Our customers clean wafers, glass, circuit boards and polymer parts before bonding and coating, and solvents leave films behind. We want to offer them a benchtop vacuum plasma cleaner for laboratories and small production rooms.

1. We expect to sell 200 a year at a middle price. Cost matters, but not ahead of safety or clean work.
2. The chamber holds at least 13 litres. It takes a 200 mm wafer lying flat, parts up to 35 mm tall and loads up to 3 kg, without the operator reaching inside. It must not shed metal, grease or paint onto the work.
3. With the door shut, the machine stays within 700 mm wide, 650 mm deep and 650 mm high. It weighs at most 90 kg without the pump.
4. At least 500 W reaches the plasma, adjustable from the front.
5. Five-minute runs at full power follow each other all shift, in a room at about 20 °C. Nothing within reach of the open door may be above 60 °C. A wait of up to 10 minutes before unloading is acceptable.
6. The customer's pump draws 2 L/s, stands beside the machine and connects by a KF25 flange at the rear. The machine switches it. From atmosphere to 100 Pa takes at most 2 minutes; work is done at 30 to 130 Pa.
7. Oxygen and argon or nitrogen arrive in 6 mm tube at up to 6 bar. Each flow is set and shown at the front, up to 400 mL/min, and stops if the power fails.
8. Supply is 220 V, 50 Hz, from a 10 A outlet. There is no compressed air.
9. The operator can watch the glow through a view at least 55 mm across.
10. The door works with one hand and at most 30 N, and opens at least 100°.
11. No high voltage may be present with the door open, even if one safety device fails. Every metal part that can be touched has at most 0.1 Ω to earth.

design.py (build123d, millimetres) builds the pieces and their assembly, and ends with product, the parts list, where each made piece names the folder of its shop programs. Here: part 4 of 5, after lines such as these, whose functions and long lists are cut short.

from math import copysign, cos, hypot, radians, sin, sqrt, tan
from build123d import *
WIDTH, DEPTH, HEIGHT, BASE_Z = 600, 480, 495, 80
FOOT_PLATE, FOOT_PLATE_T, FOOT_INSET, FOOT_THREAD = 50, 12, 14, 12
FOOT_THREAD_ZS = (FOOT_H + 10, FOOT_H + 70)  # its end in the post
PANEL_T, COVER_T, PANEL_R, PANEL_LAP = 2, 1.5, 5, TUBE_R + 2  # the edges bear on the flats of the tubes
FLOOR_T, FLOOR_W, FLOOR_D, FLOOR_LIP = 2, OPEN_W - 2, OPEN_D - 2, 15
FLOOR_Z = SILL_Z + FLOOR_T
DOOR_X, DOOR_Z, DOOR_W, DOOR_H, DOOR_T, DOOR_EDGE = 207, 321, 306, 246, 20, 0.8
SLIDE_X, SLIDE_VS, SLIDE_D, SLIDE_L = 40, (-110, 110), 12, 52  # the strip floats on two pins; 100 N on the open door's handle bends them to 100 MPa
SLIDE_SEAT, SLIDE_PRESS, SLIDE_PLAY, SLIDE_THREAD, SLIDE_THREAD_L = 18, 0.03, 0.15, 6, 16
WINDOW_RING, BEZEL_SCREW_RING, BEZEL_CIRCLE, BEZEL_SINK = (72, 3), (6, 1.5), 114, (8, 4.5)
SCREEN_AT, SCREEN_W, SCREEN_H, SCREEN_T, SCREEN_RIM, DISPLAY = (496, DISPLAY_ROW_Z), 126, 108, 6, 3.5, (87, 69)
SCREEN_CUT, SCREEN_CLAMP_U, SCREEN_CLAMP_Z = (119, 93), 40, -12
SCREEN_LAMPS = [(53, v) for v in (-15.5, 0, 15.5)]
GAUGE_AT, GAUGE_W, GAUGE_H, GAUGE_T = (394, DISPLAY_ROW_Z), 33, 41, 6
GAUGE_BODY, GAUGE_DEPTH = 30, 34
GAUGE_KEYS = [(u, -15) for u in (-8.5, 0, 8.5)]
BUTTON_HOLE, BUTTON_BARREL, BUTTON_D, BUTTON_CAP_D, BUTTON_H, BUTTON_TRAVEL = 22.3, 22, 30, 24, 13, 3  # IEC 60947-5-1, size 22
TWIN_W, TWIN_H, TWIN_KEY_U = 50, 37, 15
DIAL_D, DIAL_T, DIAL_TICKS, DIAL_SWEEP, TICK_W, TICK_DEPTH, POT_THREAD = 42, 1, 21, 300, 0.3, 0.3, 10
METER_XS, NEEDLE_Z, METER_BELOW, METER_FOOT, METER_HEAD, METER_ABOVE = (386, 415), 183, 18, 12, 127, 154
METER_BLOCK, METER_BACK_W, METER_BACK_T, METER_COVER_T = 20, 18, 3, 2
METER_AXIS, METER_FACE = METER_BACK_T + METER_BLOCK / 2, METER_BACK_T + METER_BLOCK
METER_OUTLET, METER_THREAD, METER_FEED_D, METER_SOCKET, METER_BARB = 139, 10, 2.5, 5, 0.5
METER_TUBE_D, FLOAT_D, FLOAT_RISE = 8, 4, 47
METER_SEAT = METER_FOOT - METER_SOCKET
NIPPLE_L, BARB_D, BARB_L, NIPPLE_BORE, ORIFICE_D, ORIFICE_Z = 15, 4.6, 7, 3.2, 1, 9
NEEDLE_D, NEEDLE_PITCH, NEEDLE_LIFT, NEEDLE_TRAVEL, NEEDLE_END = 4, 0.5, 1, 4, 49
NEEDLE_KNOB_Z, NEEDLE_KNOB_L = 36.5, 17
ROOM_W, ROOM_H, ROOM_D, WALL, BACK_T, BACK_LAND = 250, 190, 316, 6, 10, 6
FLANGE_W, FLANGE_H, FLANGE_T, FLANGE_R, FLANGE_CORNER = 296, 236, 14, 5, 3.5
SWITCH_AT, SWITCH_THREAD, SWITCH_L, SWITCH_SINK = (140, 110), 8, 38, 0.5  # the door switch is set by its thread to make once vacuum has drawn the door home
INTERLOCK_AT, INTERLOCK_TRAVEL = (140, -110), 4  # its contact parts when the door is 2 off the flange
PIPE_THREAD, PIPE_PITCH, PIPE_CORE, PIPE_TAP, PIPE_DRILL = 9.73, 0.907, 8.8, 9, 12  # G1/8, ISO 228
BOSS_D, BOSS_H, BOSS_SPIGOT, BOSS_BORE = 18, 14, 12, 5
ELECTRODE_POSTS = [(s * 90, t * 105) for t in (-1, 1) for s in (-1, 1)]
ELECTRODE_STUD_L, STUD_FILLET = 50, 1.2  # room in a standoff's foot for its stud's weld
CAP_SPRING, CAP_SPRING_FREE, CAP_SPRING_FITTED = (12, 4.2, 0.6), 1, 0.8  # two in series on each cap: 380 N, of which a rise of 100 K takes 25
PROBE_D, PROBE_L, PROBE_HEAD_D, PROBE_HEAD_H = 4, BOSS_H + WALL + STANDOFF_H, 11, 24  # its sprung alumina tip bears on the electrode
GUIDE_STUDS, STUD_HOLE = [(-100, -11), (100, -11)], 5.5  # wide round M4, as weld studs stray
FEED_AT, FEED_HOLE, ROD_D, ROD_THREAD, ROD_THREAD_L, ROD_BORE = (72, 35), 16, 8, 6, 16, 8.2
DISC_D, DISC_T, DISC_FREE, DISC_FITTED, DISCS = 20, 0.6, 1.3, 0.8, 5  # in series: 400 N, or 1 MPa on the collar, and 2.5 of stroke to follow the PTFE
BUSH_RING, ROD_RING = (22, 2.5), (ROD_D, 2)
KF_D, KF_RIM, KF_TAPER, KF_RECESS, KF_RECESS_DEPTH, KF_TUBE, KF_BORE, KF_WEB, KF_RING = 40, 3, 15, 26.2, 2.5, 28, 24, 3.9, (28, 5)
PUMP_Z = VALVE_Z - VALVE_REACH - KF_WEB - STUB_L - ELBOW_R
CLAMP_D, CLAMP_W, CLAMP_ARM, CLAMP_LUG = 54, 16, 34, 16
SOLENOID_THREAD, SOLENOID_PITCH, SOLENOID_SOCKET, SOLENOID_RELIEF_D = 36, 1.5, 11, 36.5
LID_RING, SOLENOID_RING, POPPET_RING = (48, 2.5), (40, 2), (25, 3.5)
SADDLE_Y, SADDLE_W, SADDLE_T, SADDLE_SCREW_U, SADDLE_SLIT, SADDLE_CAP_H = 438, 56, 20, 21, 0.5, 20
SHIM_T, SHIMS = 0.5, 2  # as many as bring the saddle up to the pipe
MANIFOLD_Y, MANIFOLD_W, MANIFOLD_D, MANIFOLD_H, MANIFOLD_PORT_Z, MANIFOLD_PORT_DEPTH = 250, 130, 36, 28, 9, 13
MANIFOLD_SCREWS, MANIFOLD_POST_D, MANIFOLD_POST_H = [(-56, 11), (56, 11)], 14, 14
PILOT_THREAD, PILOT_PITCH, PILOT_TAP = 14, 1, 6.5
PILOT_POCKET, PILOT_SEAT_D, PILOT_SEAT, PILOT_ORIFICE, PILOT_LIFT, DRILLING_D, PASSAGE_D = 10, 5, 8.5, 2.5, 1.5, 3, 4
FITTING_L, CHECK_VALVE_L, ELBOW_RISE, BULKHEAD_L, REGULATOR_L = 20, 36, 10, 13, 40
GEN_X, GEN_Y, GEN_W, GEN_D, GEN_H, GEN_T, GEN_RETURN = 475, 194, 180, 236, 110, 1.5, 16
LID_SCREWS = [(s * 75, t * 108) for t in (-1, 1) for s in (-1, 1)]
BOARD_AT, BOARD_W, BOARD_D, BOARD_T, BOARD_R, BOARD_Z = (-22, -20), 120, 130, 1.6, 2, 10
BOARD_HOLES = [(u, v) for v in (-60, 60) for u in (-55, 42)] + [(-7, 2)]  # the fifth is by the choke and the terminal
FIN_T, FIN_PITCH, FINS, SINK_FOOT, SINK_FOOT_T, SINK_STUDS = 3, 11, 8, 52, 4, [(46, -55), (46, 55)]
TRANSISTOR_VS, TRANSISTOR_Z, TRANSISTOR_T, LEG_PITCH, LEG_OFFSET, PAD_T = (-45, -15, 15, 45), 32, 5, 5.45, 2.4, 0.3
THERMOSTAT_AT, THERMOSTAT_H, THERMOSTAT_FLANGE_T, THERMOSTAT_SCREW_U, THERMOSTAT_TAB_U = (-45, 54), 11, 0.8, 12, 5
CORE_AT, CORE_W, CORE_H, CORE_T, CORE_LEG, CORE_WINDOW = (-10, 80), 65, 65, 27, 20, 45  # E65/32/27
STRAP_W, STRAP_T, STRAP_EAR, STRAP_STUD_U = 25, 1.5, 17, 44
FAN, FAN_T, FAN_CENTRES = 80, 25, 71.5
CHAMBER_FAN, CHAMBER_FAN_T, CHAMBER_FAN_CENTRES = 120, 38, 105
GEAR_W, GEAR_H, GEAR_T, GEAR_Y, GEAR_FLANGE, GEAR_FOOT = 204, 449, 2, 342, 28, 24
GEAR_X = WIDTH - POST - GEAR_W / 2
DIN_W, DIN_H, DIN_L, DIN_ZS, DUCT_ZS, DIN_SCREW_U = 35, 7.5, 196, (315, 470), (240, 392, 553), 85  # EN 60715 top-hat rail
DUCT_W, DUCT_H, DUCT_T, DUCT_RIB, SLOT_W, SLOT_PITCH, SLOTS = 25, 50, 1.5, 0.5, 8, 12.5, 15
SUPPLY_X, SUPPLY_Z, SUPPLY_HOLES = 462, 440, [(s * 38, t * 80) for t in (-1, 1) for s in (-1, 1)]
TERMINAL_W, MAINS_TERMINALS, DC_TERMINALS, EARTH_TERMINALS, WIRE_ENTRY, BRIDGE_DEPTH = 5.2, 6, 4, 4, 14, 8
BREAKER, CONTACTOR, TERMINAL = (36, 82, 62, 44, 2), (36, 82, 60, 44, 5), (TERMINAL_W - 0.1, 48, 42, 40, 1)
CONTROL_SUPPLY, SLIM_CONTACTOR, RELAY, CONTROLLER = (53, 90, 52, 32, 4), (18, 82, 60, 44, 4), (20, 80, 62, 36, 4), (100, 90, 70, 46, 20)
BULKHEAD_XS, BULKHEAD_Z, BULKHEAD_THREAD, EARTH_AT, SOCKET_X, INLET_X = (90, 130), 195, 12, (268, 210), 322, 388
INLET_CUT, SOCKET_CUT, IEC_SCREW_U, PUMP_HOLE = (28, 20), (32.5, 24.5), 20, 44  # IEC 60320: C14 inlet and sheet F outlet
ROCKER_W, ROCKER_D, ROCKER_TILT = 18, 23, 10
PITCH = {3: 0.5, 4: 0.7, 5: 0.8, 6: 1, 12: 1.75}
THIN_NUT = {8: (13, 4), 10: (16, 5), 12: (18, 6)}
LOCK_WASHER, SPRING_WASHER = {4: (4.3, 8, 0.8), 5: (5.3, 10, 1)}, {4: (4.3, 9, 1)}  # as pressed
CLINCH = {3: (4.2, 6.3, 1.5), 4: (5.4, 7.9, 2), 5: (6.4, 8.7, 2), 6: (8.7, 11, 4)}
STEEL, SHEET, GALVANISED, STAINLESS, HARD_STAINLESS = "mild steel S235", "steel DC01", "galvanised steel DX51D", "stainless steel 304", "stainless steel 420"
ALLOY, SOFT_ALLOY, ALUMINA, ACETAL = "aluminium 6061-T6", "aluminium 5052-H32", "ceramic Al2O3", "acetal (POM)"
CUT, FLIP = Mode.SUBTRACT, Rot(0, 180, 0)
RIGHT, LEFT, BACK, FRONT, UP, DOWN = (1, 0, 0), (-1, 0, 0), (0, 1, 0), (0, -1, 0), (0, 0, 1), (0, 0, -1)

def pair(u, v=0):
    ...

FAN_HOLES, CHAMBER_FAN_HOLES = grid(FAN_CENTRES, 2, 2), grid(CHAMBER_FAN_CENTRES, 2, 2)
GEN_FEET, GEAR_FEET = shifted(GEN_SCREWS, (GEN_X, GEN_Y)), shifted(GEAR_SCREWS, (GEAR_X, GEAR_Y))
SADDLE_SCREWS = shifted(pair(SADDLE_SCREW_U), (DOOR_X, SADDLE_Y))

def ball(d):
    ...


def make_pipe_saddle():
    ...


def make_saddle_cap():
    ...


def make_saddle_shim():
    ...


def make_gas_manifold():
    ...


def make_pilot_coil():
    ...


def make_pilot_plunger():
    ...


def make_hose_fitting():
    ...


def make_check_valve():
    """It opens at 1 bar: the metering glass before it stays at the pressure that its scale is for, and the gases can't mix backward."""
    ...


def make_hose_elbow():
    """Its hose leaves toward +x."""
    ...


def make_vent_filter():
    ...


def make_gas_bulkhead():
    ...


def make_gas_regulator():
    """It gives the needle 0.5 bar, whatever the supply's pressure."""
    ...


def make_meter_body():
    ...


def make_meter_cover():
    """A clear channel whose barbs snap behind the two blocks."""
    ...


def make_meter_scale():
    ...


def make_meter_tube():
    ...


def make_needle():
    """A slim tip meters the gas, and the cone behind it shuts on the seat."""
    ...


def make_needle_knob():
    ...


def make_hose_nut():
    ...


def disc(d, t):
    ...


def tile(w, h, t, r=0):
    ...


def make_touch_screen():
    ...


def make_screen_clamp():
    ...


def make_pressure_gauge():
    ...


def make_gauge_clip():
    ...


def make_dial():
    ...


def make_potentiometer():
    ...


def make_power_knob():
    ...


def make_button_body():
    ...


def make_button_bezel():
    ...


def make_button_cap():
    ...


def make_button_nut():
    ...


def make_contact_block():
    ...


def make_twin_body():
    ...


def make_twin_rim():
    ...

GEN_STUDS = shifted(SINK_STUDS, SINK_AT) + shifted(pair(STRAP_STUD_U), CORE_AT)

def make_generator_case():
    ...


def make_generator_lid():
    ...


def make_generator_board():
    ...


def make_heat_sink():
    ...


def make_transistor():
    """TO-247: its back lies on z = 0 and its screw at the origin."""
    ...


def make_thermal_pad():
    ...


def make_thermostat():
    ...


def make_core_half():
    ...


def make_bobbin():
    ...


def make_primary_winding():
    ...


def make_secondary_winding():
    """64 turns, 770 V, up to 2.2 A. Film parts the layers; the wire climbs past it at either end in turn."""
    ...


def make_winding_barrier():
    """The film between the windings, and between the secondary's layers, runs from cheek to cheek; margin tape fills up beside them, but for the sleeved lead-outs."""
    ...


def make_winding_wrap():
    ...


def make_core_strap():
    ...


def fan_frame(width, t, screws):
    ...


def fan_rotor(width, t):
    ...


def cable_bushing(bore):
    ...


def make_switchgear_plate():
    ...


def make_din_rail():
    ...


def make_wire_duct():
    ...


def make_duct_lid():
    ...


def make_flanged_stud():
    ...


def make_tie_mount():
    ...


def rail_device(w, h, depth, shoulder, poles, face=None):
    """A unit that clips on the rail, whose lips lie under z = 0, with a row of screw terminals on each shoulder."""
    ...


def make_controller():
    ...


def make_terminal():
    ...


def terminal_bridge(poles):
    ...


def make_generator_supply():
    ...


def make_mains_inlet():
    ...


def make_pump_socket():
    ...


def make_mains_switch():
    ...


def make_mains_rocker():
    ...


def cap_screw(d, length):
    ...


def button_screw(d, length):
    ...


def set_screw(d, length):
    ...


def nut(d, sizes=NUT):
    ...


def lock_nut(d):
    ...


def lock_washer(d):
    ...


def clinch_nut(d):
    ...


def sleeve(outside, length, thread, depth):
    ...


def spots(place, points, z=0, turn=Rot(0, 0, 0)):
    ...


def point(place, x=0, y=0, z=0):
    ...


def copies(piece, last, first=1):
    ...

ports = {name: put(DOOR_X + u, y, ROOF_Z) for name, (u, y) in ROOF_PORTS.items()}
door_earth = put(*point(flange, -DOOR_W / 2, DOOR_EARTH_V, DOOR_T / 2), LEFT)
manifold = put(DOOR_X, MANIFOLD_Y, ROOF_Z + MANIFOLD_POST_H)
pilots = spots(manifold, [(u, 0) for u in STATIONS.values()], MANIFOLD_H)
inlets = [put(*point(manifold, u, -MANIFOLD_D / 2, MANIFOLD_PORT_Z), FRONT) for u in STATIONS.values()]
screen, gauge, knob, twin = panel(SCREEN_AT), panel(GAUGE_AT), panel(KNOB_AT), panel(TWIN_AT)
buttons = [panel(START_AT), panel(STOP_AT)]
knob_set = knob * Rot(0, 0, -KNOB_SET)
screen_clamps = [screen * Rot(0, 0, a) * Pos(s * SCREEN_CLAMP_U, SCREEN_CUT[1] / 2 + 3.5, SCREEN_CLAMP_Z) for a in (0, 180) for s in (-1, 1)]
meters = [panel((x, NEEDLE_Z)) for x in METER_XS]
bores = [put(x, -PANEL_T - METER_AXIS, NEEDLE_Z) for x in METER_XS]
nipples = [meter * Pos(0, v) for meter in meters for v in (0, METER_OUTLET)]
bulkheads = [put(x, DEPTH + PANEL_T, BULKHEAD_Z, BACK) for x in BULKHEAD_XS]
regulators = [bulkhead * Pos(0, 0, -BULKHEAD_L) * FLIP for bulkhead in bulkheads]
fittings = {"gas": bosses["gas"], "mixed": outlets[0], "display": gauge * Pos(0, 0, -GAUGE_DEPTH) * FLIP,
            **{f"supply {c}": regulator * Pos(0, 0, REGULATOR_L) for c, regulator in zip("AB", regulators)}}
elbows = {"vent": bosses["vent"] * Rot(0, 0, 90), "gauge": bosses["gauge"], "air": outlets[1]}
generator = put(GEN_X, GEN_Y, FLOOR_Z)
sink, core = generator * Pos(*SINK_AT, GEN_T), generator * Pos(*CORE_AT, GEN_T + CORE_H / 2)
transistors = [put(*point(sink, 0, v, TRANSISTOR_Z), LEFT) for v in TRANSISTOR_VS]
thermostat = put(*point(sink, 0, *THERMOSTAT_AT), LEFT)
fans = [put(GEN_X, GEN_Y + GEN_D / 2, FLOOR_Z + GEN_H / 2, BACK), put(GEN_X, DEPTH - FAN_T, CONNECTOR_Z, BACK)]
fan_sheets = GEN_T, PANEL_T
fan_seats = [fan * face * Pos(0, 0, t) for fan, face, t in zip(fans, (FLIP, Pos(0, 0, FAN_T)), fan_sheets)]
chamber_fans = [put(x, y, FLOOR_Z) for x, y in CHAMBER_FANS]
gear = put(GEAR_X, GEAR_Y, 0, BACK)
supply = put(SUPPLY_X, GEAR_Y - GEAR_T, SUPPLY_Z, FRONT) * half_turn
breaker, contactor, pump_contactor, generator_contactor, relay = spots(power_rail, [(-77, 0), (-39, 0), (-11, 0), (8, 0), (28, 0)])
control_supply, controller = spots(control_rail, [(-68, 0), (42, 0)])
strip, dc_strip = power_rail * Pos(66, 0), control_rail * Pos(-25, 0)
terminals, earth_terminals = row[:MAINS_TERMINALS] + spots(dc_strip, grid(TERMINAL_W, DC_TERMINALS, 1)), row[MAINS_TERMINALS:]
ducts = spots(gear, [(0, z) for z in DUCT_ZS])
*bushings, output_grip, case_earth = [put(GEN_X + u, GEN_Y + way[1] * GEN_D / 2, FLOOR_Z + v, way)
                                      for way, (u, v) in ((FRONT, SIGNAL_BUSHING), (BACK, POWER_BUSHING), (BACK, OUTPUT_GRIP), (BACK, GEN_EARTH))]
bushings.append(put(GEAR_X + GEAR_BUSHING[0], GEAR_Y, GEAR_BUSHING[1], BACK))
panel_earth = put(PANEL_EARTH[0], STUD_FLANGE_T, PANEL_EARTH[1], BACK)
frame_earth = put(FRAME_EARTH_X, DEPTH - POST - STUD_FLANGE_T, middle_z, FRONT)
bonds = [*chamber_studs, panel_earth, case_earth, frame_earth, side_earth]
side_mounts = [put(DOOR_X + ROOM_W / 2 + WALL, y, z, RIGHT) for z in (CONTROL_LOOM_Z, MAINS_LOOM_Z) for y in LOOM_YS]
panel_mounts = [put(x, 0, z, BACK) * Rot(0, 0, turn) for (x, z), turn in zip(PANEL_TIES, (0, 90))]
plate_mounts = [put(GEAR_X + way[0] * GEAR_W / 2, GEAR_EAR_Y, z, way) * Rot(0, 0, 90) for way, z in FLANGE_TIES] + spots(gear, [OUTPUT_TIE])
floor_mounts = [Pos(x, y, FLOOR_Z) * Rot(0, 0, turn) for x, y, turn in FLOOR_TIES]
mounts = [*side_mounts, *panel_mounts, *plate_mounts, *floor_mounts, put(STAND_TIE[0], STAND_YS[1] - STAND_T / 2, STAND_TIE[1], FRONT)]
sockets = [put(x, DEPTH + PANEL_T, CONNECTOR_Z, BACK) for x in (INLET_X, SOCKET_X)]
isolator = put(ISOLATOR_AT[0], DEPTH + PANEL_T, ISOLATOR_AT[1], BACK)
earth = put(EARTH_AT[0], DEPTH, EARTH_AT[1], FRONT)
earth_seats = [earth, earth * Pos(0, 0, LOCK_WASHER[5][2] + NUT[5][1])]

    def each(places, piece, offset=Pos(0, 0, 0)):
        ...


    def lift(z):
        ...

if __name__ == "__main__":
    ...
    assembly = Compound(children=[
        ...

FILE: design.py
        *each([Pos(DOOR_X, SADDLE_Y, FLOOR_Z + k * SHIM_T) for k in range(SHIMS)], make_saddle_shim()),  # Saddle shim
        Pos(DOOR_X, SADDLE_Y, PUMP_Z) * make_pipe_saddle(),  # Pipe saddle-1
        Pos(DOOR_X, SADDLE_Y, PUMP_Z) * make_saddle_cap(),  # Saddle cap-1
        *each(spots(lift(PUMP_Z + SADDLE_CAP_H), SADDLE_SCREWS), cap_screw(5, 60)),  # Saddle screw

        manifold * make_gas_manifold(),  # Gas manifold-1
        *each(spots(manifold, MANIFOLD_SCREWS, MANIFOLD_H), cap_screw(5, 35)),  # Manifold screw
        *each(pilots, make_pilot_coil()),  # Pilot coil
        *each([pilot * lift(z - PILOT_SEAT) for pilot, z in zip(pilots, (PILOT_LIFT, PILOT_LIFT, 0))], make_pilot_plunger()),  # Pilot plunger
        *each(fittings.values(), make_hose_fitting()),  # Hose fitting
        *each(elbows.values(), make_hose_elbow()),  # Hose elbow
        *each(inlets[:2], make_check_valve()),  # Check valve
        inlets[2] * make_vent_filter(),  # Vent filter-1
        *each(bulkheads, make_gas_bulkhead()),  # Gas bulkhead
        *each(bulkheads, nut(BULKHEAD_THREAD, THIN_NUT), lift(-PANEL_T) * FLIP),  # Bulkhead nut
        *each(regulators, make_gas_regulator()),  # Gas regulator

        *each(meters, make_meter_body()),  # Meter body
        *each(meters, make_meter_scale(), Pos(0, (METER_FOOT + METER_HEAD) / 2, METER_BACK_T)),  # Meter scale
        *each(meters, make_meter_cover()),  # Meter cover
        *each(bores, make_meter_tube(), lift(METER_SEAT)),  # Meter tube
        *each(bores, ball(FLOAT_D), lift(FLOAT_RISE)),  # Float

        *each(meters, make_needle()),  # Needle
        *each(meters, make_needle_knob(), lift(NEEDLE_KNOB_Z)),  # Needle knob
        *each(meters, disc(10, 0.5), lift(NEEDLE_KNOB_Z + NEEDLE_KNOB_L - 0.5)),  # Needle knob cap
        *each(nipples, nut(METER_THREAD, THIN_NUT), lift(-PANEL_T) * FLIP),  # Meter nut
        *each(nipples, make_hose_nut(), lift(8 - NIPPLE_L)),  # Hose nut

        screen * make_touch_screen(),  # Touch screen-1
        screen * lift(SCREEN_T - 1.5) * tile(*DISPLAY, 1),  # Screen glass-1
        *each(spots(screen, SCREEN_LAMPS, SCREEN_T - 1), disc(3, 1)),  # Screen lens
        *each(screen_clamps, make_screen_clamp()),  # Screen clamp
        *each(screen_clamps, cap_screw(4, 20), lift(-PANEL_T - 20 - SCREEN_CLAMP_Z) * FLIP),  # Screen screw
        gauge * make_pressure_gauge(),  # Pressure gauge-1
        gauge * Pos(0, 2.5, GAUGE_T - 1) * tile(24, 25, 1),  # Gauge glass-1
        *each(spots(gauge, GAUGE_KEYS, GAUGE_T - 1), tile(7, 5, 1.6, 1)),  # Gauge key
        gauge * lift(-PANEL_T) * make_gauge_clip(),  # Gauge clip-1
        knob * make_dial(),  # Dial-1
        knob * make_potentiometer(),  # Potentiometer-1
        knob * lift(-10) * disc(6, 26),  # Potentiometer shaft-1
        knob * lift(DIAL_T) * nut(POT_THREAD, THIN_NUT),  # Potentiometer nut-1
        knob_set * make_power_knob(),  # Power knob-1
        knob * lift(17.5) * disc(16, 0.5),  # Power knob cap-1
        knob_set * Pos(0, -7, 11) * Rot(90, 0, 0) * set_screw(3, 4),  # Knob screw-1
        *each(buttons, make_button_body()),  # Button body
        *each(buttons, make_button_bezel()),  # Button bezel
        buttons[0] * make_button_cap(),  # Start button-1
        buttons[1] * make_button_cap(),  # Stop button-1
        twin * make_twin_body(),  # Twin body-1
        twin * make_twin_rim(),  # Twin rim-1
        twin * lift(7) * tile(12, TWIN_H - 2, 8.5, 1),  # Twin lamp-1
        twin * Pos(-TWIN_KEY_U, 0, 7 + BUTTON_TRAVEL) * tile(17.8, TWIN_H - 2.2, 5, 1),  # On key-1
        twin * Pos(TWIN_KEY_U, 0, 7 + BUTTON_TRAVEL) * tile(17.8, TWIN_H - 2.2, 5, 1),  # Off key-1
        *each([*buttons, twin], make_button_nut(), lift(-PANEL_T)),  # Button nut
        *each([*buttons, twin], make_contact_block()),  # Contact block

        generator * make_generator_case(),  # Generator case-1
        generator * lift(GEN_H) * make_generator_lid(),  # Generator lid-1
        *each(spots(generator, LID_SCREWS, GEN_H - GEN_T, FLIP), clinch_nut(4)),  # Lid nut
        *each(spots(generator, LID_SCREWS, GEN_H + GEN_T), button_screw(4, 8)),  # Lid screw
        *each(spots(lift(FLOOR_Z + GEN_T), GEN_FEET) + spots(lift(FLOOR_Z + GEAR_T), GEAR_FEET), cap_screw(5, 8)),  # Floor screw
        *each(spots(generator * Pos(*BOARD_AT), BOARD_HOLES), sleeve(CLINCH[3][0], BOARD_Z, 3, BOARD_Z)),  # Board standoff
        generator * Pos(*BOARD_AT, BOARD_Z) * make_generator_board(),  # Generator board-1
        *each(spots(generator * Pos(*BOARD_AT), BOARD_HOLES, BOARD_Z + BOARD_T), button_screw(3, 6)),  # Board screw
        *each([*spots(generator, GEN_STUDS), case_earth * lift(-GEN_T)], disc(4, 10)),  # Case stud
        *each(spots(sink, SINK_STUDS, SINK_FOOT_T) + spots(core, pair(STRAP_STUD_U), STRAP_T - CORE_H / 2), nut(4)),  # Case nut
        sink * make_heat_sink(),  # Heat sink-1
        *each(transistors, make_thermal_pad()),  # Thermal pad
        *each(transistors, make_transistor(), lift(PAD_T)),  # Transistor
        *each(transistors, cap_screw(3, 10), lift(PAD_T + TRANSISTOR_T)),  # Transistor screw
        thermostat * make_thermostat(),  # Thermostat-1
        *each(spots(thermostat, pair(THERMOSTAT_SCREW_U), THERMOSTAT_FLANGE_T), button_screw(3, 6)),  # Thermostat screw
        *each([core * FLIP, core], make_core_half()),  # Core half
        core * make_bobbin(),  # Bobbin-1
        core * make_primary_winding(),  # Primary winding-1
        core * make_winding_barrier(),  # Winding barrier-1
        core * make_secondary_winding(),  # Secondary winding-1
        core * make_winding_wrap(),  # Winding wrap-1
        core * lift(-CORE_H / 2) * make_core_strap(),  # Core strap-1
        *each(fans, fan_frame(FAN, FAN_T, FAN_HOLES)),  # Fan frame
        *each(fans, fan_rotor(FAN, FAN_T)),  # Fan rotor
        *each([p for seat in fan_seats for p in spots(seat, FAN_HOLES)], cap_screw(4, 35)),  # Fan screw
        *each([p for seat, t in zip(fan_seats, fan_sheets) for p in spots(seat, FAN_HOLES, -t - FAN_T, FLIP)], lock_nut(4)),  # Fan nut
        *each(chamber_fans, fan_frame(CHAMBER_FAN, CHAMBER_FAN_T, CHAMBER_FAN_HOLES)),  # Chamber fan frame
        *each(chamber_fans, fan_rotor(CHAMBER_FAN, CHAMBER_FAN_T)),  # Chamber fan rotor
        *each([p for fan in chamber_fans for p in spots(fan, CHAMBER_FAN_HOLES, -FLOOR_T, FLIP)], cap_screw(4, 50)),  # Chamber fan screw
        *each([p for fan in chamber_fans for p in spots(fan, CHAMBER_FAN_HOLES, CHAMBER_FAN_T)], lock_nut(4)),  # Chamber fan nut
        *each(bushings, cable_bushing(10.5)),  # Cable bushing
        output_grip * cable_bushing(6),  # Strain relief-1

        Pos(GEAR_X, GEAR_Y, FLOOR_Z) * make_switchgear_plate(),  # Switchgear plate-1
        *each([p for z in DIN_ZS + DUCT_ZS for p in spots(gear, pair(DIN_SCREW_U, z), -GEAR_T, FLIP)], clinch_nut(4)),  # Rail nut
        *each(spots(gear, [(0, z) for z in DIN_ZS]), make_din_rail()),  # DIN rail
        *each(ducts, make_wire_duct()),  # Wire duct
        *each(ducts, make_duct_lid(), lift(DUCT_H)),  # Duct lid
        *each([p for zs, t in ((DIN_ZS, 1), (DUCT_ZS, DUCT_T)) for z in zs for p in spots(gear, pair(DIN_SCREW_U, z), t)], button_screw(4, 6)),  # Rail screw
        breaker * rail_device(*BREAKER, (32, 9, 8)),  # Circuit breaker-1
        contactor * rail_device(*CONTACTOR),  # Contactor-1
        pump_contactor * rail_device(*SLIM_CONTACTOR),  # Pump contactor-1
        generator_contactor * rail_device(*SLIM_CONTACTOR),  # Generator contactor-1
        *each(terminals, make_terminal()),  # Terminal
        *each([terminals[1], terminals[4]], terminal_bridge(3), lift(TERMINAL[2])),  # Long bridge
        *each(spots(dc_strip, pair(TERMINAL_W), TERMINAL[2]), terminal_bridge(2)),  # Short bridge
        *each(earth_terminals, rail_device(*TERMINAL)),  # Earth terminal
        control_supply * rail_device(*CONTROL_SUPPLY),  # Control supply-1
        relay * rail_device(*RELAY),  # Valve relay-1
        controller * make_controller(),  # Controller-1
        supply * make_generator_supply(),  # Generator supply-1
        *each(spots(supply, SUPPLY_HOLES, -GEAR_T, FLIP), button_screw(4, 8)),  # Supply screw
        sockets[0] * make_mains_inlet(),  # Mains inlet-1
        sockets[1] * make_pump_socket(),  # Pump socket-1
        *each([p for socket in sockets for p in spots(socket, pair(IEC_SCREW_U), 3)], button_screw(3, 12)),  # Socket screw
        *each([p for socket in sockets for p in spots(socket, pair(IEC_SCREW_U), -PANEL_T, FLIP)], lock_nut(3)),  # Socket nut
        isolator * make_mains_switch(),  # Mains switch-1
        isolator * Rot(-ROCKER_TILT, 0, 0) * make_mains_rocker(),  # Mains rocker-1
        earth * lift(-PANEL_T) * disc(5, 20),  # Earth stud-1
        *each(earth_seats, lock_washer(5)),  # Earth washer
        *each(earth_seats, nut(5), lift(LOCK_WASHER[5][2])),  # Earth nut
        panel_earth * make_flanged_stud(),  # Panel stud-1
        frame_earth * make_flanged_stud(),  # Frame stud-1
        *each([*bonds, door_earth], lock_washer(4)),  # Bonding washer
        *each(bonds, nut(4), lift(LOCK_WASHER[4][2])),  # Bonding nut
        *each(mounts, make_tie_mount()),  # Tie mount
    ])

    def made(material, finish, *names, **words):
        return {name: {"folder": name.lower().replace(" ", "_"), "material": material, "finish": finish, **words} for name in names}

    def stock(designation, *names, **words):
        return {name: {"bought": designation, **words} for name in names}

    def unit(designation, material, finish, grams, *threads):
        return {"bought": designation, "material": material, "finish": finish, "grams": grams, **({"threads": list(threads)} if threads else {})}

    def male(d, pitch, start, end, at=(0, 0)):
        return {"male": True, "d": d, "pitch": pitch, "from": [*at, start], "to": [*at, end]}

    def female(*sizes):
        return {**male(*sizes), "male": False}

    def joined(how, firsts, seconds):
        return [[a, b, how] for a, b in zip(firsts, [seconds] * len(firsts) if isinstance(seconds, str) else seconds)]

    def step(what, way=None, travel=40, **words):
        return {"put": [what] if isinstance(what, str) else what, **({"from": way, "travel": travel} if way else {}), **words}

    def group(name, *steps):
        return {"group": name, "steps": list(steps)}

    def joint(name, kind, place, axis, span=None, **words):
        return {"name": name, "type": kind, "on": "cabinet", "moves": name, "at": point(place), "axis": axis, **({"range": span} if span else {}), **words}

    def stop(name, at, *between):
        return {"joint": name, "at": at, "between": list(between)}

    BLACK, WHITE, SATIN = "black paint", "#dcddd8 paint", "anodised aluminium"
    FOOT, HINGE, CATCH = "levelling foot M12 x 60, pad 45", "butt hinge 50 x 40, zinc, chromed", "spring ball plunger 8 x 9, press fit, heavy spring, 24 to 45 N"
    SCREEN, GAUGE = "touch screen 4.3 inch 24 V 4 W", "digital vacuum switch -101 kPa, G1/8, 24 V 1 W"
    BUTTON, TWIN = "push button head 22 mm, spring return", "twin push button head 22 mm with lamp, spring return"
    POT, KNOB = "potentiometer 10k, 24 mm, 300 degrees", "fluted pointer knob 27 x 16, bore 6"
    METER = "panel rotameter 500 mL/min with needle valve, calibrated, cleaned for oxygen"
    INTERLOCK = "plunger switch M8x1, 1 NO, 24 V 1 A, spring return 3 N"
    ISOLATOR = "rocker switch 2-pole 250 V 16 A, snap-in"
    SOLENOID = "sealed pull solenoid 220 V, 8 W holding, with pull-in boost, 250 N over 6 mm"
    PILOT, COOLING = "solenoid valve pilot 24 V 4 W, M14x1 with seal, sprung plunger with FKM tip", "axial fan 80 x 25 with brushless motor, 24 V 2.5 W"
    CHAMBER_COOLING = "axial fan 120 x 38 with brushless motor, 24 V 7 W"
    rings = {"Bush": BUSH_RING, "Rod": ROD_RING, "Window": WINDOW_RING, "Bezel": BEZEL_SCREW_RING, "KF": KF_RING, "Bonnet": LID_RING,
             "Poppet": POPPET_RING, "Solenoid": SOLENOID_RING}

    pieces = {
        **made(STEEL, BLACK, "Corner post", "Post cap", "Long rail", "Side rail", "Floor bearer", "Panel tab"),
        **made(STEEL, BLACK, "Foot plate", threads=[female(FOOT_THREAD, PITCH[FOOT_THREAD], 0, -FOOT_PLATE_T)]),
        **made(SHEET, WHITE, "Front panel", "Connector panel", "Rear cover", "Side cover", "Top cover"),
        **made(GALVANISED, "zinc steel", "Floor", "Chamber stand", "Switchgear plate"),
        **made(STAINLESS, "stainless steel", "Chamber foot", "Chamber floor", "Chamber roof", "Chamber side", "Chamber back", "Hinge lug", "Catch lug",
               "Manifold post", "Gas baffle", "Port sieve", "Electrode link", "Tray", "Feedthrough rod", "KF25 stub", "Valve body", "Poppet", "Pump pipe", "Saddle shim",
               "Poppet spring", "Hinge spring", "Rod spacer"),
        **made(STAINLESS, "stainless steel", "Hinge pin", threads=[female(SLIDE_THREAD, PITCH[SLIDE_THREAD], SLIDE_L, SLIDE_L - SLIDE_THREAD_L)]),
        **made(STAINLESS, "stainless steel", "Chamber flange", threads=[female(SWITCH_THREAD, 1, 0, -FLANGE_T, at) for at in (SWITCH_AT, INTERLOCK_AT)]),
        **made(HARD_STAINLESS, "stainless steel", "Striker"),
        **made(STAINLESS, "stainless steel", "Port boss", threads=[female(PIPE_THREAD, PIPE_PITCH, BOSS_H, BOSS_H - PIPE_TAP)]),
        **made(ALLOY, SATIN, "Door", "Viewport bezel", "Hinge strip", "Door rest", "Valve bonnet", "Gas manifold"),
        **made(ALLOY, "nickel", "Tray rail"),
        **made(SOFT_ALLOY, SATIN, "Electrode"),
        **made(SOFT_ALLOY, "aluminium", "Terminal guard", "Gland bracket", "Generator case", "Generator lid", "Core strap"),
        **made("acrylic", "black plastic", "Dial"),
        **made("aluminium 6063-T6", "aluminium", "Heat sink"),
        **made(ALUMINA, "white ceramic", "Electrode standoff", "Standoff cap"),
        **made("PTFE", "white plastic", "Feedthrough bush", "Feedthrough collar", "Window cushion"),
        **made(ACETAL, "black plastic", "Pipe saddle", "Saddle cap"),
        **made("borosilicate glass 3.3", "clear", "Window"),
        **made("phosphor bronze", "bronze", "Hinge sleeve"),
        **made("FR4", "green plastic", "Generator board"),
        **made("copper winding", "copper", "Primary winding", "Secondary winding"),
        **made("insulation winding", "yellow plastic", "Winding barrier", "Winding wrap"),

        **stock("ISO4762 M3x10", "Transistor screw"),
        **stock("ISO4762 M4x10", "Link screw", material=STAINLESS),
        **stock("ISO4762 M4x20", "Bonnet screw", "Screen screw", "Rest screw"),
        **stock("ISO4762 M4x35", "Fan screw"),
        **stock("ISO4762 M4x50", "Chamber fan screw"),
        **stock("ISO4762 M5x8", "Floor screw"),
        **stock("ISO4762 M5x35", "Manifold screw"),
        **stock("ISO4762 M5x60", "Saddle screw"),
        **stock("ISO4762 M6x16", "Frame screw", "Chamber screw"),
        **stock("ISO7380 M3x6", "Board screw", "Thermostat screw"),
        **stock("ISO7380 M3x12", "Socket screw"),
        **stock("ISO7380 M4x6", "Rail screw"),
        **stock("ISO7380 M4x8", "Lid screw", "Supply screw"),
        **stock("ISO7380 M4x8", "Bonding screw", material=STAINLESS),
        **stock("ISO7380 M6x10", "Panel screw", material=STAINLESS, finish="stainless steel"),
        **stock("ISO7380 M6x16", "Hinge bolt"),
        **stock("ISO10642 M4x12", "Hinge screw", material=STAINLESS, finish="stainless steel"),
        **stock("ISO10642 M5x12", "Handle screw", material=STAINLESS, finish="stainless steel"),
        **stock("ISO4026 M3x4", "Knob screw"),
        **stock("ISO10642 M3x10", "Striker screw", material=STAINLESS, finish="stainless steel"),
        **stock("ISO4032 M3", "Thermostat nut", material=STAINLESS),
        **stock("ISO4032 M4", "Case nut", "Bonding nut"),
        **stock("ISO4032 M4", "Electrode nut", "Wall nut", material="stainless steel 316"),  # unlike their studs, against galling
        **stock("ISO4032 M5", "Earth nut"),
        **stock("ISO4032 M6", "Rod nut", material=STAINLESS),
        **stock("ISO4032 M12", "Foot nut"),
        **stock("ISO4035 M8x1", "Door switch nut"),
        **stock("ISO4035 M10x1", "Meter nut"),
        **stock("ISO4035 M10x0.75", "Potentiometer nut"),
        **stock("ISO4035 M12x1.5", "Gland nut", "Bulkhead nut"),
        **stock("ISO10511 M3", "Socket nut"),
        **stock("ISO10511 M4", "Fan nut", "Chamber fan nut"),
        **stock("DIN315 M5", "Clamp wing nut"),
        **stock("ISO7089 M4", "Electrode washer", "Wall washer", "Rest washer", material=STAINLESS),
        **stock("ISO7089 M6", "Chamber washer", "Rod washer", material=STAINLESS),
        **stock("ISO2338 3x16", "Tray pin", material=STAINLESS),
        **stock("ISO2338 4x12", "Clamp pin"),
        **stock("CLINCH M4", "Lid nut", "Rail nut"),
        **stock("CLINCH M4", "Link nut", material=STAINLESS),
        **stock("CLINCH M5", "Floor nut"),
        **stock("CLINCH M6", "Stand nut"),
        **stock("STANDOFF M3x10", "Board standoff"),
        **stock("STUD M4x10", "Case stud"),
        **stock("STUD M5x20", "Earth stud"),
        **stock("GLAND M12", "Guard gland"),
        **{f"{name} O-ring": {"bought": f"ORING {bore}x{cord}", "material": "rubber FKM", "finish": "black rubber"} for name, (bore, cord) in rings.items()},

        "Foot pad": unit(FOOT, "PA6", "black plastic", 60),
        "Foot stem": unit(FOOT, STEEL, "zinc steel", 90, male(FOOT_THREAD, PITCH[FOOT_THREAD], *FOOT_THREAD_ZS)),
        "Rivet nut": unit("flush rivet nut M6 x 14", STEEL, "zinc steel", 4, female(6, 1, 0, 14)),  # drawn without its lip and bulge
        **{f"{name} stud": unit(f"flangeless weld stud M{d} x {length}, stainless", STAINLESS, "stainless steel", grams, male(d, PITCH[d], 0, length))
           for name, d, length, grams in (("Electrode", 4, ELECTRODE_STUD_L, 4.4), ("Wall", 4, 16, 1.5), ("Back", 4, 8, 0.7), ("Side", 4, 8, 0.7), ("Thermostat", 3, 6, 0.3))},
        "Bonding washer": unit("serrated lock washer 4.3, to DIN 6798 A", "spring steel", "zinc steel", 0.2),
        "Earth washer": unit("serrated lock washer 5.3, to DIN 6798 A", "spring steel", "zinc steel", 0.3),
        "Link washer": unit("conical spring washer 4.3, to DIN 6796, stainless", "stainless spring steel 301", "stainless steel", 0.4),
        "Collar washer": unit("large washer 8.4 x 24 x 2, to ISO 7093, stainless", STAINLESS, "stainless steel", 6),
        "Rod spring": unit(f"disc spring washer {DISC_D} x {ROD_BORE} x {DISC_T}, free height {DISC_FREE}, stainless", "stainless spring steel 301", "stainless steel", 1.2),
        "Electrode spring": unit(f"disc spring washer {' x '.join(map(str, CAP_SPRING))}, free height {CAP_SPRING_FREE}, stainless", "stainless spring steel 301", "stainless steel", 0.5),
        "Electrode probe": unit("temperature sensor Pt1000, G1/8 with seal, vacuum-tight, sprung alumina tip 4, insulated for 4 kV", STAINLESS, "stainless steel", 22,
                                male(PIPE_THREAD, PIPE_PITCH, 0, -7)),
        "Wall sensor": unit("temperature sensor Pt1000 in a ring lug M3", "copper", "nickel", 1.5),
        "Bezel screw": unit("vented socket cap screw M4 x 25, stainless", STAINLESS, "stainless steel", 3, male(4, 0.7, 0, -25)),
        "Door seal": unit("O-ring 289 x 5.7 FKM, 60 Shore A", "rubber FKM", "black rubber", 44),  # about 4 of the atmosphere's 5.7 kN squeeze it home
        "Door switch": unit("inductive proximity sensor M8x1, all metals, 24 V", STAINLESS, "stainless steel", 15, male(SWITCH_THREAD, 1, 0, 32)),
        "Interlock switch": unit(INTERLOCK, STAINLESS, "stainless steel", 14, male(SWITCH_THREAD, 1, 0, SWITCH_L)),
        "Interlock plunger": unit(INTERLOCK, HARD_STAINLESS, "stainless steel", 1),
        "Lead grommet": unit("rubber sleeve grommet 7 x 12 for cable 3", "rubber EPDM", "black rubber", 0.6),
        "Handle": unit("bow handle, 128 centres, zinc, chromed", "zinc", "chrome", 110),
        "Hinge washer": unit("large washer 6.6 x 22 x 2, to ISO 7094", STEEL, "zinc steel", 5.4),
        "Fixed leaf": unit(HINGE, "zinc", "chrome", 35),
        "Door leaf": unit(HINGE, "zinc", "chrome", 30),
        "Catch body": unit(CATCH, STAINLESS, "stainless steel", 2),
        "Catch ball": unit(CATCH, HARD_STAINLESS, "stainless steel", 1.1),
        "Centring ring": unit("KF25 centring ring", STAINLESS, "stainless steel", 8),
        "Clamp bolt jaw": unit("KF25 swing clamp, jaw with bolt", "aluminium A380", "aluminium", 38,
                               {"male": True, "d": 5, "pitch": 0.8, "from": [CLAMP_ARM, 5, 0], "to": [CLAMP_ARM, CLAMP_LUG + 9, 0]}),
        "Clamp nut jaw": unit("KF25 swing clamp, jaw with fork", "aluminium A380", "aluminium", 33),
        "Valve solenoid": unit(SOLENOID, STAINLESS, "black paint", 1500, male(SOLENOID_THREAD, SOLENOID_PITCH, 0, -7)),
        "Valve armature": unit(SOLENOID, "stainless steel 430", "stainless steel", 190, female(6, 1, 0, 13)),
        "Pump elbow": unit("butt-weld elbow 28 x 2, radius 30", STAINLESS, "stainless steel", 60),
        "Pilot coil": unit(PILOT, STAINLESS, "black plastic", 85, male(PILOT_THREAD, PILOT_PITCH, 0, -5)),
        "Pilot plunger": unit(PILOT, "stainless steel 430", "stainless steel", 9),
        "Hose fitting": unit("straight union G1/8 for hose 6 x 4, with seal", "stainless steel 316", "stainless steel", 18, male(PIPE_THREAD, PIPE_PITCH, 0, -7)),
        "Hose elbow": unit("swivel elbow union G1/8 for hose 6 x 4, with seal", "stainless steel 316", "stainless steel", 24, male(PIPE_THREAD, PIPE_PITCH, 0, -7)),
        "Check valve": unit("check valve G1/8 for hose 6 x 4, opens at 1 bar, cleaned for oxygen", "stainless steel 316", "stainless steel", 35, male(PIPE_THREAD, PIPE_PITCH, 0, -7)),
        "Vent filter": unit("sintered breather filter G1/8", "sintered bronze", "bronze", 12, male(PIPE_THREAD, PIPE_PITCH, 0, -7)),
        "Gas bulkhead": unit("bulkhead union from hose 6 x 4 to G1/8, with seal", "stainless steel 316", "stainless steel", 30,
                             male(BULKHEAD_THREAD, 1.5, 0, -BULKHEAD_L), male(PIPE_THREAD, PIPE_PITCH, -BULKHEAD_L, -BULKHEAD_L - 7)),
        "Gas regulator": unit("in-line pressure regulator G1/8, preset to 0.5 bar, cleaned for oxygen", "brass C360", "nickel", 60,
                              female(PIPE_THREAD, PIPE_PITCH, 0, PIPE_TAP), female(PIPE_THREAD, PIPE_PITCH, REGULATOR_L, REGULATOR_L - PIPE_TAP)),
        "Meter body": unit(METER, "brass C360", "chrome", 270, *[male(METER_THREAD, 1, 0, -NIPPLE_L, (0, v)) for v in (0, METER_OUTLET)],
                           female(NEEDLE_D, NEEDLE_PITCH, METER_FACE, METER_AXIS + 2)),
        "Meter scale": unit(METER, "acrylic", "#d6b41e plastic", 7),
        "Meter cover": unit(METER, "acrylic", "clear", 28),
        "Meter tube": unit(METER, "borosilicate glass 3.3", "clear", 9),
        "Float": unit(METER, "soda-lime glass", "black plastic", 0.1),
        "Needle": unit(METER, "stainless steel 316", "stainless steel", 4, male(NEEDLE_D, NEEDLE_PITCH, METER_FACE + NEEDLE_LIFT, METER_AXIS - 1)),
        "Needle knob": unit(METER, "bakelite", "black plastic", 4),
        "Needle knob cap": unit(METER, SOFT_ALLOY, "aluminium", 0.1),
        "Hose nut": unit("union nut M10x1 for hose 6 x 4", "brass C360", "nickel", 7, female(METER_THREAD, 1, 0, -8)),
        "Touch screen": unit(SCREEN, "ABS", "#454c57 plastic", 260),
        "Screen glass": unit(SCREEN, "soda-lime glass", "#eef3ee plastic", 15),
        "Screen lens": unit(SCREEN, "PC", "white plastic", 0.01),
        "Screen clamp": unit("panel clamp M4 for touch screen", STEEL, "zinc steel", 5, female(4, 0.7, -4, 4)),
        "Pressure gauge": unit(GAUGE, "PBT-GF30", "#e6e4dc plastic", 40, female(PIPE_THREAD, PIPE_PITCH, -GAUGE_DEPTH, PIPE_TAP - GAUGE_DEPTH)),
        "Gauge glass": unit(GAUGE, "acrylic", "#4a1216 plastic", 0.7),
        "Gauge key": unit(GAUGE, "PC", "#8d9bb0 plastic", 0.1),
        "Gauge clip": unit("panel clip for 30 mm gauge", ACETAL, "black plastic", 7),
        "Potentiometer": unit(POT, STEEL, "zinc steel", 22, male(POT_THREAD, 0.75, -PANEL_T, 6.5)),
        "Potentiometer shaft": unit(POT, "brass C360", "nickel", 6),
        "Power knob": unit(KNOB, "bakelite", "black plastic", 7, {"male": False, "d": 3, "pitch": 0.5, "from": [0, -10, 11], "to": [0, -3, 11]}),
        "Power knob cap": unit(KNOB, SOFT_ALLOY, "aluminium", 0.3),
        "Button body": unit(BUTTON, "PA6", "black plastic", 9, male(BUTTON_BARREL, 1, 0, -10)),
        "Button bezel": unit(BUTTON, SOFT_ALLOY, "aluminium", 5),
        "Start button": unit(BUTTON, "PC", "#19e0a8 plastic", 4),
        "Stop button": unit(BUTTON, "PC", "#8e1018 plastic", 4),
        "Twin body": unit(TWIN, "PA6", "black plastic", 18, male(BUTTON_BARREL, 1, 0, -10)),
        "Twin rim": unit(TWIN, SOFT_ALLOY, "aluminium", 3),
        "Twin lamp": unit(TWIN, "PC", "#ffd84a plastic", 3),
        "On key": unit(TWIN, "PC", "#1f9436 plastic", 3),
        "Off key": unit(TWIN, "PC", "#e01834 plastic", 3),
        "Button nut": unit("ring nut M22x1", "PA6", "black plastic", 2, female(BUTTON_BARREL, 1, 0, -6)),
        "Contact block": unit("clip-on switch block 1 NO + 1 NC with lamp, 250 V 6 A", "PA6", "grey plastic", 35),  # its lamp takes 24 to 240 V
        "Thermal pad": unit("insulating thermal pad TO-247", "silicone", "grey rubber", 0.3),
        "Transistor": unit("MOSFET 100 V 120 A, TO-247", "epoxy moulding compound", "black plastic", 6),
        "Thermostat": unit("bimetal disc thermostat, opens at 85 C, gold contacts", "bakelite", "black plastic", 5),
        "Wall thermostat": unit("bimetal disc thermostat, opens at 60 C, gold contacts", "bakelite", "black plastic", 5),
        "Core half": unit("ferrite core half E65/32/27, gapped 0.1", "ferrite MnZn", "dark grey plastic", 200),
        "Bobbin": unit("coil former E65", "PBT-GF30 V0", "black plastic", 16),
        "Fan frame": unit(COOLING, "PBT-GF30", "black plastic", 60),
        "Fan rotor": unit(COOLING, "PBT-GF30", "black plastic", 25),
        "Chamber fan frame": unit(CHAMBER_COOLING, "PBT-GF30", "black plastic", 190),
        "Chamber fan rotor": unit(CHAMBER_COOLING, "PBT-GF30", "black plastic", 70),
        "Cable bushing": unit("nylon grommet bushing 13, snap-in", "PA6", "black plastic", 0.6),
        "Strain relief": unit("nylon strain-relief bushing 13 for cable 6, snap-in", "PA6", "black plastic", 1),
        "DIN rail": unit("top-hat rail 35 x 7.5 x 196", STEEL, "zinc steel", 70),
        "Wire duct": unit("slotted wiring duct 25 x 50 x 196", "PVC", "grey plastic", 30),
        "Duct lid": unit("snap-on lid 25 x 196 for wiring duct", "PVC", "grey plastic", 12),
        "Tie mount": unit("self-adhesive cable tie mount 20 x 20", "PA6", "white plastic", 1),
        **dict.fromkeys(("Panel stud", "Frame stud"), unit("flanged weld stud M4 x 10", STEEL, "steel", 1, male(4, 0.7, 0, 10))),
        "Long bridge": unit("insulated push-in bridge, 3 poles at 5.2, 24 A", "copper", "red plastic", 1.5),
        "Short bridge": unit("insulated push-in bridge, 2 poles at 5.2, 24 A", "copper", "red plastic", 1),
        "Circuit breaker": unit("circuit breaker 2-pole 250 V 10 A, rail clip", "PA6 V0", "white plastic", 210),
        "Contactor": unit("contactor 3 NO 20 A, coil 220 V, rail clip", "PA6 V0", "light grey plastic", 190),
        **dict.fromkeys(("Pump contactor", "Generator contactor"), unit("modular contactor 2 NO 25 A, coil 24 V with diode, rail clip", "PA6 V0", "light grey plastic", 130)),
        "Terminal": unit("terminal block 2.5 mm2, rail clip", "PA6 V0", "grey plastic", 8),
        "Earth terminal": unit("earth terminal block 2.5 mm2, rail clip", "PA6 V0", "#9ac21c plastic", 11),
        "Control supply": unit("power supply 220 V to 24 V 60 W, rail clip", "PC V0", "dark grey plastic", 190),
        "Valve relay": unit("relay 2-pole 250 V 8 A, coil 24 V, in socket, rail clip", "PA6 V0", "blue plastic", 60),
        "Controller": unit("PLC 24 V 5 W, 8 inputs, 3 Pt1000 inputs, 8 outputs, rail clip", "PC-ABS V0", "light grey plastic", 400),
        "Generator supply": unit("enclosed power supply 220 V to 48 V 750 W", SOFT_ALLOY, "aluminium", 1400, *[female(4, 0.7, 0, 8, at) for at in SUPPLY_HOLES]),
        "Mains inlet": unit("IEC C14 inlet with filter, 250 V 10 A", "PA6 V0", "black plastic", 45),
        "Mains switch": unit(ISOLATOR, "PA6 V0", "black plastic", 13),
        "Mains rocker": unit(ISOLATOR, "PC V0", "red plastic", 3),
        "Pump socket": unit("IEC sheet F outlet, 250 V 10 A", "PA6 V0", "black plastic", 15),
    }

    rail_ends = {"Long rail": [(1, 2), (1, 2), (3, 4), (3, 4), (3, 4)], "Side rail": [(1, 3), (1, 3), (2, 4), (2, 4)]}
    panel_rails = [f"Long rail-{k}" for k in (1, 2, 3, 4, 4, 5) for _ in range(2)]
    cover_rails = [rail for rail in [*copies("Side rail", 4), "Long rail-2", "Long rail-5"] for _ in range(2)]
    walls = ["Chamber floor-1", "Chamber roof-1", *copies("Chamber side", 2)]
    power_gear = ["Circuit breaker-1", "Contactor-1", "Pump contactor-1", "Generator contactor-1", "Valve relay-1", *copies("Terminal", MAINS_TERMINALS), *copies("Earth terminal", EARTH_TERMINALS)]
    control_gear = ["Control supply-1", *copies("Terminal", len(terminals), MAINS_TERMINALS + 1), "Controller-1"]
    coil_layers = ["Primary winding-1", "Winding barrier-1", "Secondary winding-1", "Winding wrap-1"]

    joins = [
        # Frame: MIG, ground flush outside
        *[[f"{rail}-{k}", f"Corner post-{n}", "weld"] for rail, ends in rail_ends.items() for k, both in enumerate(ends, 1) for n in both],
        *[[bearer, rail, "weld"] for bearer in copies("Floor bearer", 3) for rail in ("Long rail-1", "Long rail-3")],
        *joined("weld", copies("Post cap", 4) + copies("Foot plate", 4), 2 * copies("Corner post", 4)),
        *joined("weld", copies("Panel tab", 24), panel_rails + cover_rails),
        *joined("crimp", copies("Rivet nut", 11), [*2 * copies("Floor bearer", 3), *2 * copies("Floor bearer", 2), "Side rail-4"]),
        # Stud welds
        *joined("weld", copies("Electrode stud", 8), [wall for wall in walls[:2] for _ in ELECTRODE_POSTS]),
        *joined("weld", copies("Wall stud", 4), [wall for wall in walls[2:] for _ in GUIDE_STUDS]),
        *joined("weld", copies("Back stud", 8), "Chamber back-1"),
        *joined("weld", copies("Thermostat stud", 3), "Chamber side-2"),
        *joined("weld", ["Side stud-1", "Panel stud-1", "Frame stud-1"], ["Chamber side-1", "Front panel-1", "Long rail-4"]),
        # Chamber and pump line: TIG
        *[[a, b, "weld"] for a in walls[:2] for b in walls[2:]],
        *joined("weld", [*walls, "Hinge lug-1", "Catch lug-1"], "Chamber flange-1"),
        *joined("weld", [*walls, "KF25 stub-1"], "Chamber back-1"),
        *joined("weld", [*copies("Chamber foot", 2), "Port boss-5"], "Chamber floor-1"),
        *joined("weld", [*copies("Port boss", len(ports)), *copies("Manifold post", 2), "Gas baffle-1"], "Chamber roof-1"),
        *joined("weld", [*copies("KF25 stub", 4, 2), "Pump pipe-1"], ["Valve body-1", "Pump elbow-1", "Pump pipe-1", "Pump elbow-1"]),
        # Clinch parts
        *joined("press", copies("Floor nut", 8), "Floor-1"),
        *joined("press", copies("Stand nut", 4), [stand for stand in copies("Chamber stand", 2) for _ in range(2)]),
        *joined("press", copies("Lid nut", 4) + copies("Board standoff", 5) + copies("Case stud", 5), "Generator case-1"),
        *joined("press", copies("Rail nut", 10), "Switchgear plate-1"),
        ["Earth stud-1", "Connector panel-1", "press"],
        *joined("press", copies("Link nut", 2), copies("Electrode", 2)),
        # Wiring parts
        *joined("snap", ["Strain relief-1", *copies("Cable bushing", 3)], [*["Generator case-1"] * 3, "Switchgear plate-1"]),
        *joined("press", copies("Long bridge", 2) + copies("Short bridge", 2), [f"Terminal-{k}" for k in (2, 5, 7, 9)]),  # sprung pins in every terminal that they bridge
        *joined("glue", copies("Tie mount", len(mounts)), [*["Chamber side-2"] * len(side_mounts), *["Front panel-1"] * len(panel_mounts),
                                                           *["Switchgear plate-1"] * len(plate_mounts), *["Floor-1"] * len(floor_mounts), "Chamber stand-2"]),
        *joined("snap", copies("Duct lid", 3), copies("Wire duct", 3)),
        # Press fits
        *joined("press", ["Catch body-1", *copies("Clamp pin", 2)], ["Door rest-1", *copies("Clamp nut jaw", 2)]),
        *joined("press", [*copies("Hinge sleeve", 2), "Lead grommet-1"], "Hinge lug-1"),
        *joined("press", copies("Hinge pin", 2), "Hinge strip-1"),
        *joined("press", copies("Tray pin", 2), copies("Tray rail", 2)),
        # Vacuum epoxy locks the armature's thread against its own blows, and thread locker the screws in the hinge pins
        ["Valve armature-1", "Poppet-1", "glue"],
        *joined("glue", copies("Hinge bolt", 2), copies("Hinge pin", 2)),
        # The meters, as they come
        *joined("snap", copies("Meter cover", 2), copies("Meter body", 2)),

        *[[f"{a}-{k}", f"{b}-{k}", "glue"] for a, b in (("Meter scale", "Meter body"), ("Needle knob", "Needle"), ("Needle knob cap", "Needle knob")) for k in (1, 2)],
        # The transformer is varnished as a whole; a bead of silicone beds its strap
        *joined("glue", coil_layers, ["Bobbin-1", *coil_layers[:-1]]),
        *joined("glue", ["Core half-1", "Bobbin-1", "Core strap-1"], "Core half-2"),
        *joined("solder", copies("Transistor", 4), "Generator board-1"),
        # Bought clips
        ["Gauge clip-1", "Pressure gauge-1", "clamp"],
        ["Mains switch-1", "Connector panel-1", "snap"],
        *joined("clamp", copies("Contact block", 3), [*copies("Button body", 2), "Twin body-1"]),
        *joined("clamp", power_gear, "DIN rail-1"),
        *joined("clamp", control_gear, "DIN rail-2"),
    ]

    def wall_nuts(k, way):
        return [step(copies(piece, 2 * k, 2 * k - 1), way, 20) for piece in ("Wall washer", "Wall nut")]

    def electrode_fixings(k):  # the first nut goes 200 degrees past snug, and the second locks it
        layers = [("Standoff cap", k), ("Electrode washer", k), *[(piece, n) for piece in ("Electrode spring", "Electrode nut") for n in (k, k + 2)]]
        return [copies(piece, 4 * n, 4 * n - 3) for piece, n in layers]

    def clamp_steps(k, closing, opening, axis):  # the clamp comes pinned, and is swung shut round the flanges
        return [step(f"Clamp bolt jaw-{k}", closing, 30), step(f"Clamp nut jaw-{k}", opening, 30), step(f"Clamp pin-{k}", axis, 13), step(f"Clamp wing nut-{k}", opening, 12)]

    order = [
        step(copies("Corner post", 4)),
        step(copies("Long rail", 2), FRONT),
        step(copies("Long rail", 5, 3), BACK),
        step(copies("Side rail", 2), LEFT),
        step(copies("Side rail", 4, 3), RIGHT),
        step(copies("Floor bearer", 3), DOWN),
        step(copies("Post cap", 4), UP),
        step(copies("Panel tab", 4), FRONT),
        step(copies("Panel tab", 12, 5), BACK),
        step(copies("Panel tab", 16, 13), LEFT),
        step(copies("Panel tab", 20, 17), RIGHT),
        step(copies("Panel tab", 24, 21), UP),
        step(copies("Foot plate", 4), DOWN),
        step("Frame stud-1", FRONT),
        step(copies("Rivet nut", 10), path=[[0, 0, 100], [0, -DEPTH, 0]]),
        step("Rivet nut-11", LEFT, 20),
        *[s for k in range(1, 5) for s in (group(f"foot {k}", step([f"Foot pad-{k}", f"Foot stem-{k}"]), step(f"Foot nut-{k}", UP, 50)), step(f"@foot {k}", DOWN))],
        group(
            "floor",
            step("Floor-1"),
            step(copies("Floor nut", 8), DOWN),
            step(copies("Tie mount", 14, 11), UP),
            *[step([f"Chamber fan frame-{k}", f"Chamber fan rotor-{k}"], UP) for k in (1, 2)],
            step(copies("Chamber fan screw", 8), DOWN, 55),
            step(copies("Chamber fan nut", 8), UP)),
        step("@floor", path=[[0, 0, 100], [0, -DEPTH, 0]]),
        step(copies("Frame screw", 6), UP),
        *[s for k in (2, 1) for s in (group(f"stand {k}", step(f"Chamber stand-{k}"), step(copies("Stand nut", 2 * k, 2 * k - 1), DOWN, 10)), step(f"@stand {k}", path=[[0, 0, 100], [0, -320, 0]]))],
        step(copies("Frame screw", 10, 7), UP),
        step("Tie mount-15", FRONT, 20),

        group(
            "chamber",
            step("Chamber floor-1"),
            step(copies("Electrode stud", 4), UP),
            step([*copies("Chamber foot", 2), "Port boss-5"], DOWN),
            step(copies("Chamber side", 2), UP),
            step(copies("Wall stud", 2) + copies("Thermostat stud", 3), RIGHT),
            step([*copies("Wall stud", 4, 3), "Side stud-1"], LEFT),
            group("roof", step("Chamber roof-1"), step(copies("Port boss", len(ports)) + copies("Manifold post", 2), UP), step(["Gas baffle-1", *copies("Electrode stud", 8, 5)], DOWN)),
            step("@roof", UP),
            step("Chamber flange-1", FRONT),
            step("Hinge lug-1", LEFT),
            step("Catch lug-1", DOWN),
            group("back", step("Chamber back-1"), step(["KF25 stub-1", *copies("Back stud", 4), *copies("Back stud", 8, 7)], BACK), step(copies("Back stud", 6, 5), FRONT)),
            step("@back", BACK),
            step([*copies("Hinge sleeve", 2), "Lead grommet-1"], BACK),
            step("Port sieve-1", FRONT),
            *wall_nuts(4, FRONT),
            step("Bush O-ring-1", BACK),
            group("feedthrough", step("Feedthrough bush-1"), step("Rod O-ring-1", BACK), step("Feedthrough rod-1", BACK, 70)),
            step("@feedthrough", BACK, 60),
            *[step(piece, FRONT) for piece in ("Feedthrough collar-1", "Collar washer-1", *copies("Rod spring", DISCS), "Rod spacer-1", "Rod washer-1", "Rod nut-1")],
            group("gland", step("Gland bracket-1"), step("Guard gland-1", DOWN), step("Gland nut-1", UP, 12)),
            step("@gland", BACK),
            *wall_nuts(5, BACK),
            step(copies("Electrode standoff", 4), UP, ELECTRODE_STUD_L + 4),
            group("electrode 1", step("Electrode-1"), step("Link nut-1", DOWN)),
            group("electrode 2", step("Electrode-2"), step(["Link nut-2", *copies("Electrode standoff", 8, 5)], UP)),  # they stand in its holes, and rise with it
            *[step(what, way, ELECTRODE_STUD_L + 4) for k, way in ((1, UP), (2, DOWN)) for what in (f"@electrode {k}", *electrode_fixings(k))],
            step("Electrode link-1", FRONT, ROOM_D),
            step("Rod nut-2", FRONT),
            *[step(f"Link {piece}-{k}", way, 15) for k, way in ((1, UP), (2, DOWN)) for piece in ("washer", "screw")],
            *[s for k, way in ((1, RIGHT), (2, LEFT)) for s in (
                group(f"rail {k}", step(f"Tray rail-{k}"), step(f"Tray pin-{k}", way)), step(f"@rail {k}", way), *wall_nuts(k, way))],
            step(["Wall thermostat-1", "Wall sensor-1"], RIGHT),
            step(copies("Thermostat nut", 3), RIGHT),
            step("Door switch-1", BACK),
            step(["Interlock switch-1", "Interlock plunger-1"], FRONT, 45),
            step(copies("Door switch nut", 2), BACK),
            step("Electrode probe-1", UP, 50),
            step("Gas manifold-1", UP),
            step([*copies("Manifold screw", 2), "Hose fitting-1", *copies("Hose elbow", 2)], UP),
            *[step([f"Pilot coil-{k}", f"Pilot plunger-{k}"], UP) for k in (1, 2, 3)],
            step([*copies("Check valve", 2), "Vent filter-1"], FRONT),
            step("Hose fitting-2", RIGHT),
            step("Hose elbow-3", LEFT)),
        step("@chamber", path=[[0, 0, BOSS_H], [0, -360, 0]]),  # the boss under its floor passes over the front stand
        step(copies("Chamber washer", 4), UP),
        step(copies("Chamber screw", 4), UP),
        step("Electrode probe-2", path=[[0, 0, -PROBE_L - 4], [400, 0, 0]]),

        group(
            "valve",
            step("Valve body-1"),
            step("KF25 stub-2", FRONT),
            group("poppet", step("Poppet-1"), step("Poppet O-ring-1", DOWN)),
            step("@poppet", UP, 60),
            step("Poppet spring-1", UP, 70),
            step("Bonnet O-ring-1", UP),
            group("bonnet", step("Valve bonnet-1"), step("Solenoid O-ring-1", UP)),
            step("@bonnet", UP, 50),
            step(copies("Bonnet screw", 4), UP),
            step(["Valve solenoid-1", "Valve armature-1"], UP)),  # the armature is screwed on first, then the solenoid over it
